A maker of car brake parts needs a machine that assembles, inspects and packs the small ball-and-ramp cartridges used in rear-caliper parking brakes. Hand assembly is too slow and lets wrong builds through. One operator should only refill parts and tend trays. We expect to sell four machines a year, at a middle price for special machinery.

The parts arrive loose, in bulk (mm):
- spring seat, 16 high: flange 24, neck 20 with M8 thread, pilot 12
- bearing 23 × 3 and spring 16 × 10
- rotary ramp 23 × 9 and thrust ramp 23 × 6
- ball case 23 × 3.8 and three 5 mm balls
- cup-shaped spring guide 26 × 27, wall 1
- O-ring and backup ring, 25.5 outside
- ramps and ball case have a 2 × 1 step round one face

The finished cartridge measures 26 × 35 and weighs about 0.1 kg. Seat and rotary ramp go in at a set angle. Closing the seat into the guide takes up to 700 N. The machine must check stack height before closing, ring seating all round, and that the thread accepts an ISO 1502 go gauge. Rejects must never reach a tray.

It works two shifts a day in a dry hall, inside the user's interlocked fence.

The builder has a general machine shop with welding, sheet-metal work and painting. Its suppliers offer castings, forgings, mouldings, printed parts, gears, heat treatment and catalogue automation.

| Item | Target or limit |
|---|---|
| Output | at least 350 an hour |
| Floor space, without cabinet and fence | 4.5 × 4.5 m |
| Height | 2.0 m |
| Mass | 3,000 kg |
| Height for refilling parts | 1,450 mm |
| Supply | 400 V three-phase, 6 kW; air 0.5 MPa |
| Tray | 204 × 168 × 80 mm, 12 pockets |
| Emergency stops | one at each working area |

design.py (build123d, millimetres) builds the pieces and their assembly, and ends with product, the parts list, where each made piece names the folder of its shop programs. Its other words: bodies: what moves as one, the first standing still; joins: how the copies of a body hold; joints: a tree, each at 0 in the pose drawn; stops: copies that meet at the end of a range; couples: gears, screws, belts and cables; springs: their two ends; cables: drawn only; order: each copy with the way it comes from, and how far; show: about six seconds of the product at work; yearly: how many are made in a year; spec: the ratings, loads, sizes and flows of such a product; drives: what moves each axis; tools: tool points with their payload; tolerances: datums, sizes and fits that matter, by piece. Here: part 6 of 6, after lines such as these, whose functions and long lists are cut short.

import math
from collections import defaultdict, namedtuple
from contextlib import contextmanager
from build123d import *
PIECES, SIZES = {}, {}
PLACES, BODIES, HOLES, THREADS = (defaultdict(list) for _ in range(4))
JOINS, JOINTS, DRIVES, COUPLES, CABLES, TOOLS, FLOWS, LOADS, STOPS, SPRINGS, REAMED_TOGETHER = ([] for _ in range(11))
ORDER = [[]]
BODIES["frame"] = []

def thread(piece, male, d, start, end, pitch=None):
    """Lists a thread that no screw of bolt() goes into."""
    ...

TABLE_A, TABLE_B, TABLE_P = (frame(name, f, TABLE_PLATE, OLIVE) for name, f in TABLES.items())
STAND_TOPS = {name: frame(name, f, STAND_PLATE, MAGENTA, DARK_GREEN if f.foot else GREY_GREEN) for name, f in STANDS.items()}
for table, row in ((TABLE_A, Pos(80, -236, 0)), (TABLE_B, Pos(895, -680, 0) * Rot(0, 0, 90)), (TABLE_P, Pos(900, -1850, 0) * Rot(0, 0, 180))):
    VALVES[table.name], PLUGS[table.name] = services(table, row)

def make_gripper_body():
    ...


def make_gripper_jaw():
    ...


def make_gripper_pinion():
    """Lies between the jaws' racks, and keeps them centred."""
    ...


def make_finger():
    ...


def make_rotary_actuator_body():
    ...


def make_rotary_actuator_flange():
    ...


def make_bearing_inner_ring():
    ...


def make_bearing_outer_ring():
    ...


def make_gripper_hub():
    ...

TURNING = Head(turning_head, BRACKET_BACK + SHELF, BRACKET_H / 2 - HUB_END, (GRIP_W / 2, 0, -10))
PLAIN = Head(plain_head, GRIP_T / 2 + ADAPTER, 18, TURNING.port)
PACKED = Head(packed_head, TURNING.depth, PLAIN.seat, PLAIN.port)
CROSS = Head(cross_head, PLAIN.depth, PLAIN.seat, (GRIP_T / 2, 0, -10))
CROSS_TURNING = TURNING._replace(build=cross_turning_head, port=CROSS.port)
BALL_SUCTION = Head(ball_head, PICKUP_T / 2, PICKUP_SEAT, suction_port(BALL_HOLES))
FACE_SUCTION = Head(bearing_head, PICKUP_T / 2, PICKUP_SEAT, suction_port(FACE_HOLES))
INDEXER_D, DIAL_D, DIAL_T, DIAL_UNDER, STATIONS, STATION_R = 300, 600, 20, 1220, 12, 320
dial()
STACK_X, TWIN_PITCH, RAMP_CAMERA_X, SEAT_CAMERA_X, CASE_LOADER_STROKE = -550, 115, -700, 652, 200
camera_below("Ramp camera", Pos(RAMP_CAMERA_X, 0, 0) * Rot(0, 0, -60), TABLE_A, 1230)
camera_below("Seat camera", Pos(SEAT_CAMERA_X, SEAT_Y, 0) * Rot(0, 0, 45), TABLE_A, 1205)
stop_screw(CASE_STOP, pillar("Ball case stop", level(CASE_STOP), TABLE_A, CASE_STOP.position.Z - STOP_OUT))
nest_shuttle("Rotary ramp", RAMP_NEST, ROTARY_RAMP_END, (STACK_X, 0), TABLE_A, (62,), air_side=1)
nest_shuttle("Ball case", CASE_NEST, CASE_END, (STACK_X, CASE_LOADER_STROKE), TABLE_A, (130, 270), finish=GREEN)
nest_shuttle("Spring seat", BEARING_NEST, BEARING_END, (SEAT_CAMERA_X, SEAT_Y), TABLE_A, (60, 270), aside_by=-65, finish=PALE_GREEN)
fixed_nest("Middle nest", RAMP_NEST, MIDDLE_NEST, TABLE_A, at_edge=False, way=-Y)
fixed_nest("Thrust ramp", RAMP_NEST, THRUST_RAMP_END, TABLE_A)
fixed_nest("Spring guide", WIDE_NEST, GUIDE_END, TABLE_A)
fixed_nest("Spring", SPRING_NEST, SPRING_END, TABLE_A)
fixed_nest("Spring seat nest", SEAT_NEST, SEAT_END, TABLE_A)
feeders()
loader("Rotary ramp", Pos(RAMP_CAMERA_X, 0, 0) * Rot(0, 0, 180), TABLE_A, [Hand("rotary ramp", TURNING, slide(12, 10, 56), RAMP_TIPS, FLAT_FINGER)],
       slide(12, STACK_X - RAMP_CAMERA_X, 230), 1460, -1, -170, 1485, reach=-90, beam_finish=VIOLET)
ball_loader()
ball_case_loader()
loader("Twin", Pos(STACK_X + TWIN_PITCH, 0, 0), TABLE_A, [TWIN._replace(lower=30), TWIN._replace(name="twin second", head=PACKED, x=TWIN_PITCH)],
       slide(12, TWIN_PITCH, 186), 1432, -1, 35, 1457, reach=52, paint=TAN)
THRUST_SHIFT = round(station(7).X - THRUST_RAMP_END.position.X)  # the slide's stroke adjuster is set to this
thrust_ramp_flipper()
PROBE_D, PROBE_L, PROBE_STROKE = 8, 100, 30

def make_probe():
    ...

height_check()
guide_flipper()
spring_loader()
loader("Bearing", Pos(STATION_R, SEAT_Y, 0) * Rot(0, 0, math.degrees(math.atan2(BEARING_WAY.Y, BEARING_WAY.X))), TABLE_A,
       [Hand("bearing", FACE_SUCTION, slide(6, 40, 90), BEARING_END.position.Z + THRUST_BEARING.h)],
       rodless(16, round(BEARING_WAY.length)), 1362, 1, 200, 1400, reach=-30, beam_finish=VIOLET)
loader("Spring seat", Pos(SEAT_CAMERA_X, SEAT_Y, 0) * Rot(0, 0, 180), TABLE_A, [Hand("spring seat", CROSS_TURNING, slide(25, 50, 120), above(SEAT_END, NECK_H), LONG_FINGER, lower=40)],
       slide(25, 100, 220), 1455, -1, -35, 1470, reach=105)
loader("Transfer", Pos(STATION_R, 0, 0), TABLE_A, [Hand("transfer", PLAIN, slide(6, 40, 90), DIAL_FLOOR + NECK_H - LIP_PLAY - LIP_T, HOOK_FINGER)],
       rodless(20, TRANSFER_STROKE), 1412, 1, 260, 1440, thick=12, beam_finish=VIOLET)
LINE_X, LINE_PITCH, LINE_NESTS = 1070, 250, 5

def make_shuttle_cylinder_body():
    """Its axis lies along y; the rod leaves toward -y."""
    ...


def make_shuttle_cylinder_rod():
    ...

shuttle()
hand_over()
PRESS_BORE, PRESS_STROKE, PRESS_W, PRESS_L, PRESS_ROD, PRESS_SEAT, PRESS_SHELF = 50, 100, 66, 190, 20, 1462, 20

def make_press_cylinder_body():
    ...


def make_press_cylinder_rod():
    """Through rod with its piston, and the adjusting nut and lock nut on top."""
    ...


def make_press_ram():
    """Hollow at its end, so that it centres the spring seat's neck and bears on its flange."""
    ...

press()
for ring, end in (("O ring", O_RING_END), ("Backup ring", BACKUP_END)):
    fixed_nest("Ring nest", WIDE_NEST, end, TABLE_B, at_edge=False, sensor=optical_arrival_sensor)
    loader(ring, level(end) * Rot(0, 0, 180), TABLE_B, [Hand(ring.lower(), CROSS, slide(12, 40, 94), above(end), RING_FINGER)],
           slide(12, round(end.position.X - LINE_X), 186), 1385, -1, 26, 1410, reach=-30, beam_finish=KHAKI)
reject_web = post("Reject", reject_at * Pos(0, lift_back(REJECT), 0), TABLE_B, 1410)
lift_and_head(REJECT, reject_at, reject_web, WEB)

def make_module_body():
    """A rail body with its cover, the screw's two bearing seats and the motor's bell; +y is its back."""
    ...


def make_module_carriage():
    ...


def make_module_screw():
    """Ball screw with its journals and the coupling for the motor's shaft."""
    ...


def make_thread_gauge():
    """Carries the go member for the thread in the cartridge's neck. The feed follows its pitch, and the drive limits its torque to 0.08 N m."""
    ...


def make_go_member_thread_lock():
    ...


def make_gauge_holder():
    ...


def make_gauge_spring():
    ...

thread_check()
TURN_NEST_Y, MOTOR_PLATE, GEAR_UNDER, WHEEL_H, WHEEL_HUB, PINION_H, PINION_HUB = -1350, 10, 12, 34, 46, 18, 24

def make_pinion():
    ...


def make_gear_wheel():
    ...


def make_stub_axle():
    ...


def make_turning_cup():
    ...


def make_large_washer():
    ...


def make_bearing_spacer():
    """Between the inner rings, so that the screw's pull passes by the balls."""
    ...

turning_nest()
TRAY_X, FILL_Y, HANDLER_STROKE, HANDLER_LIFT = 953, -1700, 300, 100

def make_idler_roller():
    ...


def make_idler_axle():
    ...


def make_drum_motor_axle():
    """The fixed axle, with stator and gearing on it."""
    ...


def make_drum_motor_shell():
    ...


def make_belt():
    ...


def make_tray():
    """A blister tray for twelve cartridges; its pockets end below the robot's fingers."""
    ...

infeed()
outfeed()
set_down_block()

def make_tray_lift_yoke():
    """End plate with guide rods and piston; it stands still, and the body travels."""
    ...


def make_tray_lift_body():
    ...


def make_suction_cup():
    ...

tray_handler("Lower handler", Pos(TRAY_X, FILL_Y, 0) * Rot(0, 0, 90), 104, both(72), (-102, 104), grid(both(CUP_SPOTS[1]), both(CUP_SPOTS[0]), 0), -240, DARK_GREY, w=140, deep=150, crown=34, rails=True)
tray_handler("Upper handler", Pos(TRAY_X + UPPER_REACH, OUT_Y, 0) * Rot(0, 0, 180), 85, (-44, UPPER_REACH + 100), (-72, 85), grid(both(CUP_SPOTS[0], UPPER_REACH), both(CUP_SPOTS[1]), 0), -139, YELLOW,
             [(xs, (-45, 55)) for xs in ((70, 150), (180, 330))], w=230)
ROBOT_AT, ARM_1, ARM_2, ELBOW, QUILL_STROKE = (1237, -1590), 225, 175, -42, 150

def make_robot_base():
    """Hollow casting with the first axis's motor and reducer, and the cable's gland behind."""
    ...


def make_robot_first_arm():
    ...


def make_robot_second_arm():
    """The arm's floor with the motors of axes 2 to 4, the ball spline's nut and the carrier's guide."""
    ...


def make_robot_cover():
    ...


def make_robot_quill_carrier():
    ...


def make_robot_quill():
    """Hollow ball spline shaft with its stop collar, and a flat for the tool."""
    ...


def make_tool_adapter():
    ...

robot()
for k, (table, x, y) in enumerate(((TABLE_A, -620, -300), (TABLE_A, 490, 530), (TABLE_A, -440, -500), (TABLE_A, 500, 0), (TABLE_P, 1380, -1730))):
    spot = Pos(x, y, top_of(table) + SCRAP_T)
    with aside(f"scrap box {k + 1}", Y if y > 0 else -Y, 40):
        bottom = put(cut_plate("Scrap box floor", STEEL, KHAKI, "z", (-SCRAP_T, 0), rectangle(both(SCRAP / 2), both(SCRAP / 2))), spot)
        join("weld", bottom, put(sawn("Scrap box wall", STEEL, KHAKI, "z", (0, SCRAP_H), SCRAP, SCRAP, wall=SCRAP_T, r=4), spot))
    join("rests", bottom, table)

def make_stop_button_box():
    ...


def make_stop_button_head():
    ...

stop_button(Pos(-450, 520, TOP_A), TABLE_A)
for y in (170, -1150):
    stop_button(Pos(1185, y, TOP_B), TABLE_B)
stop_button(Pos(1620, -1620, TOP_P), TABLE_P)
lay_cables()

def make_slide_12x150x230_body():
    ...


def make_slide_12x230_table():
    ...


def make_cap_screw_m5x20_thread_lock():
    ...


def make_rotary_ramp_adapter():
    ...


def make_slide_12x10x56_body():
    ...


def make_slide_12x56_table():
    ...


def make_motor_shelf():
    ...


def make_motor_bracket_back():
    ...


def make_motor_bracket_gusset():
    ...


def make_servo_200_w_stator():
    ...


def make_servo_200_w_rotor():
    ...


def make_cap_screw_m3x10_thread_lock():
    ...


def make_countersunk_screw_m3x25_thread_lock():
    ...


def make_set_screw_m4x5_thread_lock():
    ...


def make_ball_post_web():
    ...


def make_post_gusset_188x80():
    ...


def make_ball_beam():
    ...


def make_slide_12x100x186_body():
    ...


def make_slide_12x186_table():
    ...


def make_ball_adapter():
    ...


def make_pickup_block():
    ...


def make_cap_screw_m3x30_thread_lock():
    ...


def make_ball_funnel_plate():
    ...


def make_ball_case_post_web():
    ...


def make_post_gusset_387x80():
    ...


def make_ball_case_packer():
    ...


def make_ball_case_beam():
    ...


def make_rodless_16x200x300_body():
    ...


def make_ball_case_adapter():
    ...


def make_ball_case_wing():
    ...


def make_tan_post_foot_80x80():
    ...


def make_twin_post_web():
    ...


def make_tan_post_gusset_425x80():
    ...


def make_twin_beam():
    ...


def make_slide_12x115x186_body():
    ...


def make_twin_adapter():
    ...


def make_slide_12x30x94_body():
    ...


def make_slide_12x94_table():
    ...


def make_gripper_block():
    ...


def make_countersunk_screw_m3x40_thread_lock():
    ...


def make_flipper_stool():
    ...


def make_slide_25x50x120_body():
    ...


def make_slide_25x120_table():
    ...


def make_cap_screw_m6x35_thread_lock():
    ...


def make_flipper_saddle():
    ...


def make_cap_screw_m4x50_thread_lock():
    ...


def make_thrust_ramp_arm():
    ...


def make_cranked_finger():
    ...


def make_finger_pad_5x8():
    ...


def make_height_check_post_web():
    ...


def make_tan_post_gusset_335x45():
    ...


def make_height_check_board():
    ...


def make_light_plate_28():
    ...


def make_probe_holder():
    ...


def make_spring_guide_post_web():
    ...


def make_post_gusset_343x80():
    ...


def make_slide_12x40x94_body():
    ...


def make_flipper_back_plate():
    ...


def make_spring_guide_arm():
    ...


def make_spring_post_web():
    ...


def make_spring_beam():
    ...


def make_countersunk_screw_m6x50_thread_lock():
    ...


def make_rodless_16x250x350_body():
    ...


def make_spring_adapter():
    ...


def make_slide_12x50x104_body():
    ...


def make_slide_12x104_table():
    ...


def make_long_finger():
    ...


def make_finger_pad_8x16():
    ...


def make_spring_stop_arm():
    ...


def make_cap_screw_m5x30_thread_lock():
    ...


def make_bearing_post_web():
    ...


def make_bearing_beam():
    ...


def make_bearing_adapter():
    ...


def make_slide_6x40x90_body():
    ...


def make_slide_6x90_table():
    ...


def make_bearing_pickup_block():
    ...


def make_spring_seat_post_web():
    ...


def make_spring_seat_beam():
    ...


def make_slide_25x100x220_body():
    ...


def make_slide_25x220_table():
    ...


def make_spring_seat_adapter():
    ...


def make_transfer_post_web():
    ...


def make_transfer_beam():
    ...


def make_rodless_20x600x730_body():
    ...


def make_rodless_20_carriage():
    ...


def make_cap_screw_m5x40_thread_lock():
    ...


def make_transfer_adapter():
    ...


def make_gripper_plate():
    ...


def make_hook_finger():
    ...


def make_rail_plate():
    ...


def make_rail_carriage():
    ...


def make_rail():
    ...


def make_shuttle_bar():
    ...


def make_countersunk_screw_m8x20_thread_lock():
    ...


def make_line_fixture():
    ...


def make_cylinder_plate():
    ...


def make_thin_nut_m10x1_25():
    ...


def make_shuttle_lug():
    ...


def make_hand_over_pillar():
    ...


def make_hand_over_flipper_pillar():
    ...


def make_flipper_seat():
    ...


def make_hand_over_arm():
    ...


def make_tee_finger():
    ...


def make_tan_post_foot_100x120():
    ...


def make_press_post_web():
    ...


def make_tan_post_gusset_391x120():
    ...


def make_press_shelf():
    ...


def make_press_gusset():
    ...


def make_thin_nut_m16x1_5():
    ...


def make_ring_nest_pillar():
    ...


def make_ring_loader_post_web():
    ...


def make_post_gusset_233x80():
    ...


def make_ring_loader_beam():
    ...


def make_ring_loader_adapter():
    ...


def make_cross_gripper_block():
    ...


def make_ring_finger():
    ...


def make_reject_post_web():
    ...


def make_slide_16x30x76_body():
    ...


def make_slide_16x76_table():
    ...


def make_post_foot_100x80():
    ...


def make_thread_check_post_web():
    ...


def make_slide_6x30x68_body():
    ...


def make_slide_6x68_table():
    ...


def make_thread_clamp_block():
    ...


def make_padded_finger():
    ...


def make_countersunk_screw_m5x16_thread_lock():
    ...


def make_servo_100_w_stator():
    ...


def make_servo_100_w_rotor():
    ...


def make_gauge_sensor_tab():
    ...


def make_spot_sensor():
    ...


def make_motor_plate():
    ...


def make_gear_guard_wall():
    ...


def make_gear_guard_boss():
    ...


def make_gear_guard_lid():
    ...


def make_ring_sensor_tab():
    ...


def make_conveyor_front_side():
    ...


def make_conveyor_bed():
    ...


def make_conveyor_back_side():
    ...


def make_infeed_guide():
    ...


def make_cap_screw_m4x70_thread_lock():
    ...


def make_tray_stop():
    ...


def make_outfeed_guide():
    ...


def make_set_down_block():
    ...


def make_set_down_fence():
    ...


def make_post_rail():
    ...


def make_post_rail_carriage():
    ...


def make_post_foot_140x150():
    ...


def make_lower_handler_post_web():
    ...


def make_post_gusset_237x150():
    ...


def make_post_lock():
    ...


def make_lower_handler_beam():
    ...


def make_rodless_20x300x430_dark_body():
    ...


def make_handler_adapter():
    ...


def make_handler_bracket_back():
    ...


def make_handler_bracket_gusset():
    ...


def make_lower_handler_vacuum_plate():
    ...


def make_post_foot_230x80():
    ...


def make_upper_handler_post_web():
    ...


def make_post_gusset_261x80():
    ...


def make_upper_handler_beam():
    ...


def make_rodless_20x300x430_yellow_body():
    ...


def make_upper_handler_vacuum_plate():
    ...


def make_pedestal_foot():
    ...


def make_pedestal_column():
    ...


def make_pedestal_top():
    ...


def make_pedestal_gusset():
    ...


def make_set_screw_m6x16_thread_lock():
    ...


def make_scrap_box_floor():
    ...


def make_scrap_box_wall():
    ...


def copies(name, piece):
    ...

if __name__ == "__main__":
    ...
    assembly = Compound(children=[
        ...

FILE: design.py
        *copies("Slide 12x150x230 body", make_slide_12x150x230_body()),  # Slide 12x150x230 body
        *copies("Slide 12x230 table", make_slide_12x230_table()),  # Slide 12x230 table
        *copies("Cap screw M5x20 thread lock", make_cap_screw_m5x20_thread_lock()),  # Cap screw M5x20 thread lock
        *copies("Rotary ramp adapter", make_rotary_ramp_adapter()),  # Rotary ramp adapter
        *copies("Slide 12x10x56 body", make_slide_12x10x56_body()),  # Slide 12x10x56 body
        *copies("Slide 12x56 table", make_slide_12x56_table()),  # Slide 12x56 table
        *copies("Motor shelf", make_motor_shelf()),  # Motor shelf
        *copies("Motor bracket back", make_motor_bracket_back()),  # Motor bracket back
        *copies("Motor bracket gusset", make_motor_bracket_gusset()),  # Motor bracket gusset
        *copies("Servo 200 W stator", make_servo_200_w_stator()),  # Servo 200 W stator
        *copies("Servo 200 W rotor", make_servo_200_w_rotor()),  # Servo 200 W rotor
        *copies("Gripper hub", make_gripper_hub()),  # Gripper hub
        *copies("Gripper jaw", make_gripper_jaw()),  # Gripper jaw
        *copies("Gripper body", make_gripper_body()),  # Gripper body
        *copies("Gripper pinion", make_gripper_pinion()),  # Gripper pinion
        *copies("Finger", make_finger()),  # Finger

        *copies("Cap screw M3x10 thread lock", make_cap_screw_m3x10_thread_lock()),  # Cap screw M3x10 thread lock
        *copies("Countersunk screw M3x25 thread lock", make_countersunk_screw_m3x25_thread_lock()),  # Countersunk screw M3x25 thread lock
        *copies("Set screw M4x5 thread lock", make_set_screw_m4x5_thread_lock()),  # Set screw M4x5 thread lock
        *copies("Ball post web", make_ball_post_web()),  # Ball post web
        *copies("Post gusset 188x80", make_post_gusset_188x80()),  # Post gusset 188x80
        *copies("Ball beam", make_ball_beam()),  # Ball beam
        *copies("Slide 12x100x186 body", make_slide_12x100x186_body()),  # Slide 12x100x186 body
        *copies("Slide 12x186 table", make_slide_12x186_table()),  # Slide 12x186 table
        *copies("Ball adapter", make_ball_adapter()),  # Ball adapter
        *copies("Pickup block", make_pickup_block()),  # Pickup block
        *copies("Cap screw M3x30 thread lock", make_cap_screw_m3x30_thread_lock()),  # Cap screw M3x30 thread lock
        *copies("Ball funnel plate", make_ball_funnel_plate()),  # Ball funnel plate
        *copies("Ball case post web", make_ball_case_post_web()),  # Ball case post web
        *copies("Post gusset 387x80", make_post_gusset_387x80()),  # Post gusset 387x80
        *copies("Ball case packer", make_ball_case_packer()),  # Ball case packer
        *copies("Ball case beam", make_ball_case_beam()),  # Ball case beam
        *copies("Rodless 16x200x300 body", make_rodless_16x200x300_body()),  # Rodless 16x200x300 body
        *copies("Ball case adapter", make_ball_case_adapter()),  # Ball case adapter
        *copies("Ball case wing", make_ball_case_wing()),  # Ball case wing
        *copies("Tan post foot 80x80", make_tan_post_foot_80x80()),  # Tan post foot 80x80
        *copies("Twin post web", make_twin_post_web()),  # Twin post web
        *copies("Tan post gusset 425x80", make_tan_post_gusset_425x80()),  # Tan post gusset 425x80
        *copies("Twin beam", make_twin_beam()),  # Twin beam
        *copies("Slide 12x115x186 body", make_slide_12x115x186_body()),  # Slide 12x115x186 body
        *copies("Twin adapter", make_twin_adapter()),  # Twin adapter
        *copies("Slide 12x30x94 body", make_slide_12x30x94_body()),  # Slide 12x30x94 body
        *copies("Slide 12x94 table", make_slide_12x94_table()),  # Slide 12x94 table
        *copies("Gripper block", make_gripper_block()),  # Gripper block
        *copies("Countersunk screw M3x40 thread lock", make_countersunk_screw_m3x40_thread_lock()),  # Countersunk screw M3x40 thread lock
        *copies("Flipper stool", make_flipper_stool()),  # Flipper stool
        *copies("Slide 25x50x120 body", make_slide_25x50x120_body()),  # Slide 25x50x120 body
        *copies("Slide 25x120 table", make_slide_25x120_table()),  # Slide 25x120 table
        *copies("Cap screw M6x35 thread lock", make_cap_screw_m6x35_thread_lock()),  # Cap screw M6x35 thread lock
        *copies("Flipper saddle", make_flipper_saddle()),  # Flipper saddle
        *copies("Rotary actuator body", make_rotary_actuator_body()),  # Rotary actuator body
        *copies("Rotary actuator flange", make_rotary_actuator_flange()),  # Rotary actuator flange
        *copies("Cap screw M4x50 thread lock", make_cap_screw_m4x50_thread_lock()),  # Cap screw M4x50 thread lock
        *copies("Thrust ramp arm", make_thrust_ramp_arm()),  # Thrust ramp arm
        *copies("Cranked finger", make_cranked_finger()),  # Cranked finger
        *copies("Finger pad 5x8", make_finger_pad_5x8()),  # Finger pad 5x8
        *copies("Height check post web", make_height_check_post_web()),  # Height check post web
        *copies("Tan post gusset 335x45", make_tan_post_gusset_335x45()),  # Tan post gusset 335x45
        *copies("Height check board", make_height_check_board()),  # Height check board
        *copies("Light plate 28", make_light_plate_28()),  # Light plate 28
        *copies("Probe holder", make_probe_holder()),  # Probe holder
        *copies("Probe", make_probe()),  # Probe
        *copies("Spring guide post web", make_spring_guide_post_web()),  # Spring guide post web
        *copies("Post gusset 343x80", make_post_gusset_343x80()),  # Post gusset 343x80
        *copies("Slide 12x40x94 body", make_slide_12x40x94_body()),  # Slide 12x40x94 body
        *copies("Flipper back plate", make_flipper_back_plate()),  # Flipper back plate
        *copies("Spring guide arm", make_spring_guide_arm()),  # Spring guide arm
        *copies("Spring post web", make_spring_post_web()),  # Spring post web
        *copies("Spring beam", make_spring_beam()),  # Spring beam
        *copies("Countersunk screw M6x50 thread lock", make_countersunk_screw_m6x50_thread_lock()),  # Countersunk screw M6x50 thread lock
        *copies("Rodless 16x250x350 body", make_rodless_16x250x350_body()),  # Rodless 16x250x350 body
        *copies("Spring adapter", make_spring_adapter()),  # Spring adapter
        *copies("Slide 12x50x104 body", make_slide_12x50x104_body()),  # Slide 12x50x104 body
        *copies("Slide 12x104 table", make_slide_12x104_table()),  # Slide 12x104 table
        *copies("Long finger", make_long_finger()),  # Long finger
        *copies("Finger pad 8x16", make_finger_pad_8x16()),  # Finger pad 8x16
        *copies("Spring stop arm", make_spring_stop_arm()),  # Spring stop arm
        *copies("Cap screw M5x30 thread lock", make_cap_screw_m5x30_thread_lock()),  # Cap screw M5x30 thread lock
        *copies("Bearing post web", make_bearing_post_web()),  # Bearing post web
        *copies("Bearing beam", make_bearing_beam()),  # Bearing beam
        *copies("Bearing adapter", make_bearing_adapter()),  # Bearing adapter
        *copies("Slide 6x40x90 body", make_slide_6x40x90_body()),  # Slide 6x40x90 body
        *copies("Slide 6x90 table", make_slide_6x90_table()),  # Slide 6x90 table
        *copies("Bearing pickup block", make_bearing_pickup_block()),  # Bearing pickup block
        *copies("Spring seat post web", make_spring_seat_post_web()),  # Spring seat post web
        *copies("Spring seat beam", make_spring_seat_beam()),  # Spring seat beam
        *copies("Slide 25x100x220 body", make_slide_25x100x220_body()),  # Slide 25x100x220 body
        *copies("Slide 25x220 table", make_slide_25x220_table()),  # Slide 25x220 table
        *copies("Spring seat adapter", make_spring_seat_adapter()),  # Spring seat adapter
        *copies("Transfer post web", make_transfer_post_web()),  # Transfer post web
        *copies("Transfer beam", make_transfer_beam()),  # Transfer beam
        *copies("Rodless 20x600x730 body", make_rodless_20x600x730_body()),  # Rodless 20x600x730 body
        *copies("Rodless 20 carriage", make_rodless_20_carriage()),  # Rodless 20 carriage
        *copies("Cap screw M5x40 thread lock", make_cap_screw_m5x40_thread_lock()),  # Cap screw M5x40 thread lock
        *copies("Transfer adapter", make_transfer_adapter()),  # Transfer adapter
        *copies("Gripper plate", make_gripper_plate()),  # Gripper plate
        *copies("Hook finger", make_hook_finger()),  # Hook finger
        *copies("Rail plate", make_rail_plate()),  # Rail plate
        *copies("Rail carriage", make_rail_carriage()),  # Rail carriage
        *copies("Rail", make_rail()),  # Rail
        *copies("Shuttle bar", make_shuttle_bar()),  # Shuttle bar
        *copies("Countersunk screw M8x20 thread lock", make_countersunk_screw_m8x20_thread_lock()),  # Countersunk screw M8x20 thread lock
        *copies("Line fixture", make_line_fixture()),  # Line fixture
        *copies("Cylinder plate", make_cylinder_plate()),  # Cylinder plate
        *copies("Shuttle cylinder body", make_shuttle_cylinder_body()),  # Shuttle cylinder body
        *copies("Shuttle cylinder rod", make_shuttle_cylinder_rod()),  # Shuttle cylinder rod
        *copies("Thin nut M10x1.25", make_thin_nut_m10x1_25()),  # Thin nut M10x1.25
        *copies("Shuttle lug", make_shuttle_lug()),  # Shuttle lug
        *copies("Hand over pillar", make_hand_over_pillar()),  # Hand over pillar
        *copies("Hand over flipper pillar", make_hand_over_flipper_pillar()),  # Hand over flipper pillar
        *copies("Flipper seat", make_flipper_seat()),  # Flipper seat
        *copies("Hand over arm", make_hand_over_arm()),  # Hand over arm
        *copies("Tee finger", make_tee_finger()),  # Tee finger
        *copies("Tan post foot 100x120", make_tan_post_foot_100x120()),  # Tan post foot 100x120
        *copies("Press post web", make_press_post_web()),  # Press post web
        *copies("Tan post gusset 391x120", make_tan_post_gusset_391x120()),  # Tan post gusset 391x120
        *copies("Press shelf", make_press_shelf()),  # Press shelf
        *copies("Press gusset", make_press_gusset()),  # Press gusset
        *copies("Press cylinder body", make_press_cylinder_body()),  # Press cylinder body
        *copies("Press cylinder rod", make_press_cylinder_rod()),  # Press cylinder rod
        *copies("Thin nut M16x1.5", make_thin_nut_m16x1_5()),  # Thin nut M16x1.5
        *copies("Press ram", make_press_ram()),  # Press ram
        *copies("Ring nest pillar", make_ring_nest_pillar()),  # Ring nest pillar
        *copies("Ring loader post web", make_ring_loader_post_web()),  # Ring loader post web
        *copies("Post gusset 233x80", make_post_gusset_233x80()),  # Post gusset 233x80
        *copies("Ring loader beam", make_ring_loader_beam()),  # Ring loader beam
        *copies("Ring loader adapter", make_ring_loader_adapter()),  # Ring loader adapter
        *copies("Cross gripper block", make_cross_gripper_block()),  # Cross gripper block
        *copies("Ring finger", make_ring_finger()),  # Ring finger
        *copies("Reject post web", make_reject_post_web()),  # Reject post web
        *copies("Slide 16x30x76 body", make_slide_16x30x76_body()),  # Slide 16x30x76 body
        *copies("Slide 16x76 table", make_slide_16x76_table()),  # Slide 16x76 table
        *copies("Post foot 100x80", make_post_foot_100x80()),  # Post foot 100x80
        *copies("Thread check post web", make_thread_check_post_web()),  # Thread check post web
        *copies("Slide 6x30x68 body", make_slide_6x30x68_body()),  # Slide 6x30x68 body
        *copies("Slide 6x68 table", make_slide_6x68_table()),  # Slide 6x68 table
        *copies("Thread clamp block", make_thread_clamp_block()),  # Thread clamp block
        *copies("Padded finger", make_padded_finger()),  # Padded finger
        *copies("Module body", make_module_body()),  # Module body
        *copies("Module carriage", make_module_carriage()),  # Module carriage
        *copies("Module screw", make_module_screw()),  # Module screw
        *copies("Countersunk screw M5x16 thread lock", make_countersunk_screw_m5x16_thread_lock()),  # Countersunk screw M5x16 thread lock
        *copies("Servo 100 W stator", make_servo_100_w_stator()),  # Servo 100 W stator
        *copies("Servo 100 W rotor", make_servo_100_w_rotor()),  # Servo 100 W rotor
        *copies("Gauge sensor tab", make_gauge_sensor_tab()),  # Gauge sensor tab
        *copies("Spot sensor", make_spot_sensor()),  # Spot sensor
        *copies("Gauge holder", make_gauge_holder()),  # Gauge holder
        *copies("Thread gauge", make_thread_gauge()),  # Thread gauge
        *copies("Go member thread lock", make_go_member_thread_lock()),  # Go member thread lock
        *copies("Gauge spring", make_gauge_spring()),  # Gauge spring
        *copies("Motor plate", make_motor_plate()),  # Motor plate
        *copies("Stub axle", make_stub_axle()),  # Stub axle
        *copies("Gear wheel", make_gear_wheel()),  # Gear wheel
        *copies("Bearing inner ring", make_bearing_inner_ring()),  # Bearing inner ring
        *copies("Bearing outer ring", make_bearing_outer_ring()),  # Bearing outer ring
        *copies("Bearing spacer", make_bearing_spacer()),  # Bearing spacer
        *copies("Large washer", make_large_washer()),  # Large washer
        *copies("Turning cup", make_turning_cup()),  # Turning cup
        *copies("Pinion", make_pinion()),  # Pinion
        *copies("Gear guard wall", make_gear_guard_wall()),  # Gear guard wall
        *copies("Gear guard boss", make_gear_guard_boss()),  # Gear guard boss
        *copies("Gear guard lid", make_gear_guard_lid()),  # Gear guard lid
        *copies("Ring sensor tab", make_ring_sensor_tab()),  # Ring sensor tab
        *copies("Conveyor front side", make_conveyor_front_side()),  # Conveyor front side
        *copies("Conveyor bed", make_conveyor_bed()),  # Conveyor bed
        *copies("Idler roller", make_idler_roller()),  # Idler roller
        *copies("Idler axle", make_idler_axle()),  # Idler axle
        *copies("Drum motor axle", make_drum_motor_axle()),  # Drum motor axle
        *copies("Drum motor shell", make_drum_motor_shell()),  # Drum motor shell
        *copies("Belt", make_belt()),  # Belt
        *copies("Conveyor back side", make_conveyor_back_side()),  # Conveyor back side
        *copies("Infeed guide", make_infeed_guide()),  # Infeed guide
        *copies("Cap screw M4x70 thread lock", make_cap_screw_m4x70_thread_lock()),  # Cap screw M4x70 thread lock
        *copies("Tray", make_tray()),  # Tray
        *copies("Tray stop", make_tray_stop()),  # Tray stop
        *copies("Outfeed guide", make_outfeed_guide()),  # Outfeed guide
        *copies("Set down block", make_set_down_block()),  # Set down block
        *copies("Set down fence", make_set_down_fence()),  # Set down fence
        *copies("Post rail", make_post_rail()),  # Post rail
        *copies("Post rail carriage", make_post_rail_carriage()),  # Post rail carriage
        *copies("Post foot 140x150", make_post_foot_140x150()),  # Post foot 140x150
        *copies("Lower handler post web", make_lower_handler_post_web()),  # Lower handler post web
        *copies("Post gusset 237x150", make_post_gusset_237x150()),  # Post gusset 237x150
        *copies("Post lock", make_post_lock()),  # Post lock
        *copies("Lower handler beam", make_lower_handler_beam()),  # Lower handler beam
        *copies("Rodless 20x300x430 dark body", make_rodless_20x300x430_dark_body()),  # Rodless 20x300x430 dark body
        *copies("Handler adapter", make_handler_adapter()),  # Handler adapter
        *copies("Tray lift yoke", make_tray_lift_yoke()),  # Tray lift yoke
        *copies("Tray lift body", make_tray_lift_body()),  # Tray lift body
        *copies("Handler bracket back", make_handler_bracket_back()),  # Handler bracket back
        *copies("Handler bracket gusset", make_handler_bracket_gusset()),  # Handler bracket gusset
        *copies("Lower handler vacuum plate", make_lower_handler_vacuum_plate()),  # Lower handler vacuum plate
        *copies("Suction cup", make_suction_cup()),  # Suction cup
        *copies("Post foot 230x80", make_post_foot_230x80()),  # Post foot 230x80
        *copies("Upper handler post web", make_upper_handler_post_web()),  # Upper handler post web
        *copies("Post gusset 261x80", make_post_gusset_261x80()),  # Post gusset 261x80
        *copies("Upper handler beam", make_upper_handler_beam()),  # Upper handler beam
        *copies("Rodless 20x300x430 yellow body", make_rodless_20x300x430_yellow_body()),  # Rodless 20x300x430 yellow body
        *copies("Upper handler vacuum plate", make_upper_handler_vacuum_plate()),  # Upper handler vacuum plate
        *copies("Pedestal foot", make_pedestal_foot()),  # Pedestal foot
        *copies("Pedestal column", make_pedestal_column()),  # Pedestal column
        *copies("Pedestal top", make_pedestal_top()),  # Pedestal top
        *copies("Pedestal gusset", make_pedestal_gusset()),  # Pedestal gusset
        *copies("Robot base", make_robot_base()),  # Robot base
        *copies("Robot first arm", make_robot_first_arm()),  # Robot first arm
        *copies("Robot second arm", make_robot_second_arm()),  # Robot second arm
        *copies("Robot cover", make_robot_cover()),  # Robot cover
        *copies("Robot quill carrier", make_robot_quill_carrier()),  # Robot quill carrier
        *copies("Robot quill", make_robot_quill()),  # Robot quill
        *copies("Tool adapter", make_tool_adapter()),  # Tool adapter
        *copies("Set screw M6x16 thread lock", make_set_screw_m6x16_thread_lock()),  # Set screw M6x16 thread lock
        *copies("Scrap box floor", make_scrap_box_floor()),  # Scrap box floor
        *copies("Scrap box wall", make_scrap_box_wall()),  # Scrap box wall
        *copies("Stop button box", make_stop_button_box()),  # Stop button box
        *copies("Stop button head", make_stop_button_head()),  # Stop button head
    ])

for piece_name, entry in PIECES.items():
    if "bought" in entry:
        for bore in HOLES[piece_name]:
            if bore.kind.startswith("tap"):
                thread(piece_name, False, bore.size, bore.at, Vector(bore.at) + Vector(bore.along) * bore.depth)
    if THREADS[piece_name]:
        entry["threads"] = THREADS[piece_name]


def moves(seconds, **values):
    return {"move": {name.replace("_", " "): value for name, value in values.items()}, "seconds": seconds}


def out(kind, *stations):
    """The joints of this kind at these stations, at the ends of their strokes."""
    return {j["name"]: j["range"][1] for j in JOINTS if j["name"] in [f"{name} {kind}" for name in stations]}


def home(*poses):
    return {name: 0 for pose in poses for name in pose}


def robot_over(x, y):
    to = Vector(ROBOT_AT) - Vector(x, y)
    elbow = -math.acos((to.length ** 2 - ARM_1 ** 2 - ARM_2 ** 2) / (2 * ARM_1 * ARM_2))
    shoulder = math.atan2(to.Y, to.X) - math.atan2(ARM_2 * math.sin(elbow), ARM_1 + ARM_2 * math.cos(elbow))
    return {"robot shoulder": round(math.degrees(shoulder), 1), "robot elbow": round(math.degrees(elbow) - ELBOW, 1)}


PICK = out("lift", "ball", "spring", "bearing", "spring guide", "transfer", "o ring", "backup ring", "reject")
LATE_PICK, TWIN_DOWN, TRAYS_UP = out("lift", "rotary ramp", "spring seat"), out("lift", "twin first", "twin second"), out("lift", "lower handler", "upper handler")
FETCH, CARRY = out("traverse", "rotary ramp", "spring seat"), out("traverse", "ball", "spring", "bearing", "transfer", "o ring", "backup ring")
FLIP = out("flip", "thrust ramp", "spring guide")
SET_DOWN = {**out("lift", "ball", "spring guide", "spring seat", "transfer"), "spring lift": 19.5, "bearing lift": 26, "o ring lift": 12, "backup ring lift": 10.5}
SHUT = {drive["joint"]: 1 for drive in DRIVES if drive["joint"].endswith(" jaw")}
SHOW = [
    # The heads go down to their parts; press, probe and turning nest do their work.
    moves(0.7, **PICK, **FETCH, **out("shuttle", "rotary ramp"), **robot_over(LINE_X, TURN_NEST_Y), press=PRESS_STROKE, height_check=PROBE_STROKE, thread_clamp_lift=30, thread_feed=47, turning_nest=360),
    moves(0.4, **LATE_PICK, **SHUT, robot_lift=64, thread_feed=49.5, thread_gauge_turn=-720),
    # They lift their parts, and the handlers their trays.
    moves(0.7, **home(PICK, LATE_PICK), **TRAYS_UP, press=0, height_check=0, thread_feed=47, thread_gauge_turn=0, robot_lift=0),
    # The dial indexes while the loaders carry.
    moves(1.5, **CARRY, **home(FETCH), **out("shuttle", "spring seat"), dial=360 / STATIONS, upper_handler_traverse=HANDLER_STROKE,
          spring_turn=90, spring_seat_turn=90, rotary_ramp_turn=90, thread_feed=0, thread_clamp_lift=0),
    # The flippers turn their parts over, the shuttle passes its cartridges on, and the twin loader reaches for its pairs.
    moves(0.9, **FLIP, thrust_ramp_traverse=THRUST_SHIFT, shuttle=LINE_PITCH, twin_traverse=TWIN_PITCH, lower_handler_traverse=HANDLER_STROKE, infeed=200, outfeed=200),
    # The parts are set down, and the ball case is turned under its balls; the robot swings to the tray.
    moves(0.5, **SET_DOWN, **TWIN_DOWN, **robot_over(TRAY_X + 20, FILL_Y), ball_case_turntable=180, robot_wrist=90),
    moves(0.2, **home(SHUT), robot_lift=37),
    moves(0.8, **home(SET_DOWN, TWIN_DOWN), **out("shuttle", "ball case"), robot_lift=0),
    # The loaders go back, and the ball case is fetched from its nest.
    moves(1.5, **home(CARRY, FLIP), thrust_ramp_traverse=0, shuttle=0, twin_traverse=0, twin_first_turn=90, ball_case_lift=100, robot_shoulder=0, robot_elbow=0),
    moves(0.5, ball_case_lift=0, hand_over_flip=180),
    moves(0.8, ball_case_traverse=CASE_LOADER_STROKE, ball_case_turn=90, hand_over_flip=0, lower_handler_traverse=0),
    moves(0.2, ball_case_lift=58.5),
]

product = {
    "name": "Cartridge assembly and inspection machine",
    "yearly": 4,
    "pieces": PIECES,
    "bodies": dict(BODIES),
    "joins": JOINS,
    "joints": JOINTS,
    "drives": DRIVES,
    "couples": COUPLES,
    "stops": STOPS,
    "springs": SPRINGS,
    "tools": TOOLS,
    # Supply, from a cabinet of its own with main switch, breakers, residual current device, contactor, safety relay, PLC, 24 V supply, servo drives,
    # feeder controllers, robot controller, and the air's filter, regulator and shut-off valve. Its multipole cables and its hose end at the boxes.
    # A connector box only feeds through: each motor, feeder, camera and stop button has pins and cores of its own up to the cabinet
    #   400 V 3 x 16 A in; 230 V 16 A to the feeder controllers (2.8 kVA) and 230 V 16 A to the drives; 24 V 20 A (11 A drawn, 15 A peak); air 0.5 MPa.
    #   Each 200 W servo (1.6 A, 5 A peak) and the 100 W servo with its brake: a drive each, by a hybrid lead from its table's connector box.
    #   The lead's earth core goes to the motor's case, and so to the bracket that it is screwed on.
    #   Indexer motor with brake and encoder: inverter, by the connector box of table A. Robot: its controller, by the 12 mm cable.
    #   Drum motors (24 V 1.5 A), cameras, ring lights, sensors and probe (24 V): connector boxes.
    #   Bowl drive and linear feeder: a controller each, which the PLC starts and stops, by a lead with an earth core from the connector box
    #   of table A or B to the junction box under their stand.
    #   Each plate has an earth screw of its own, wired to its connector box or junction box.
    #   Stop buttons, four on the tables and one on the cabinet: two channels to the safety relay, which drops the contactor of all drives and opens
    #   the dump valves; the pilot check valves then hold the lifts. The machine is run inside its user's fence, whose door switch is in that circuit,
    #   with the cabinet outside
    "cables": CABLES,
    "order": ORDER[0],
    "tolerances": {"together": REAMED_TOGETHER},
    "show": SHOW,
    "spec": {"size": [3900, None, 1810], "grams": 2600000, "volts": 400, "watts": 6000, "flows": FLOWS, "loads": LOADS},
}
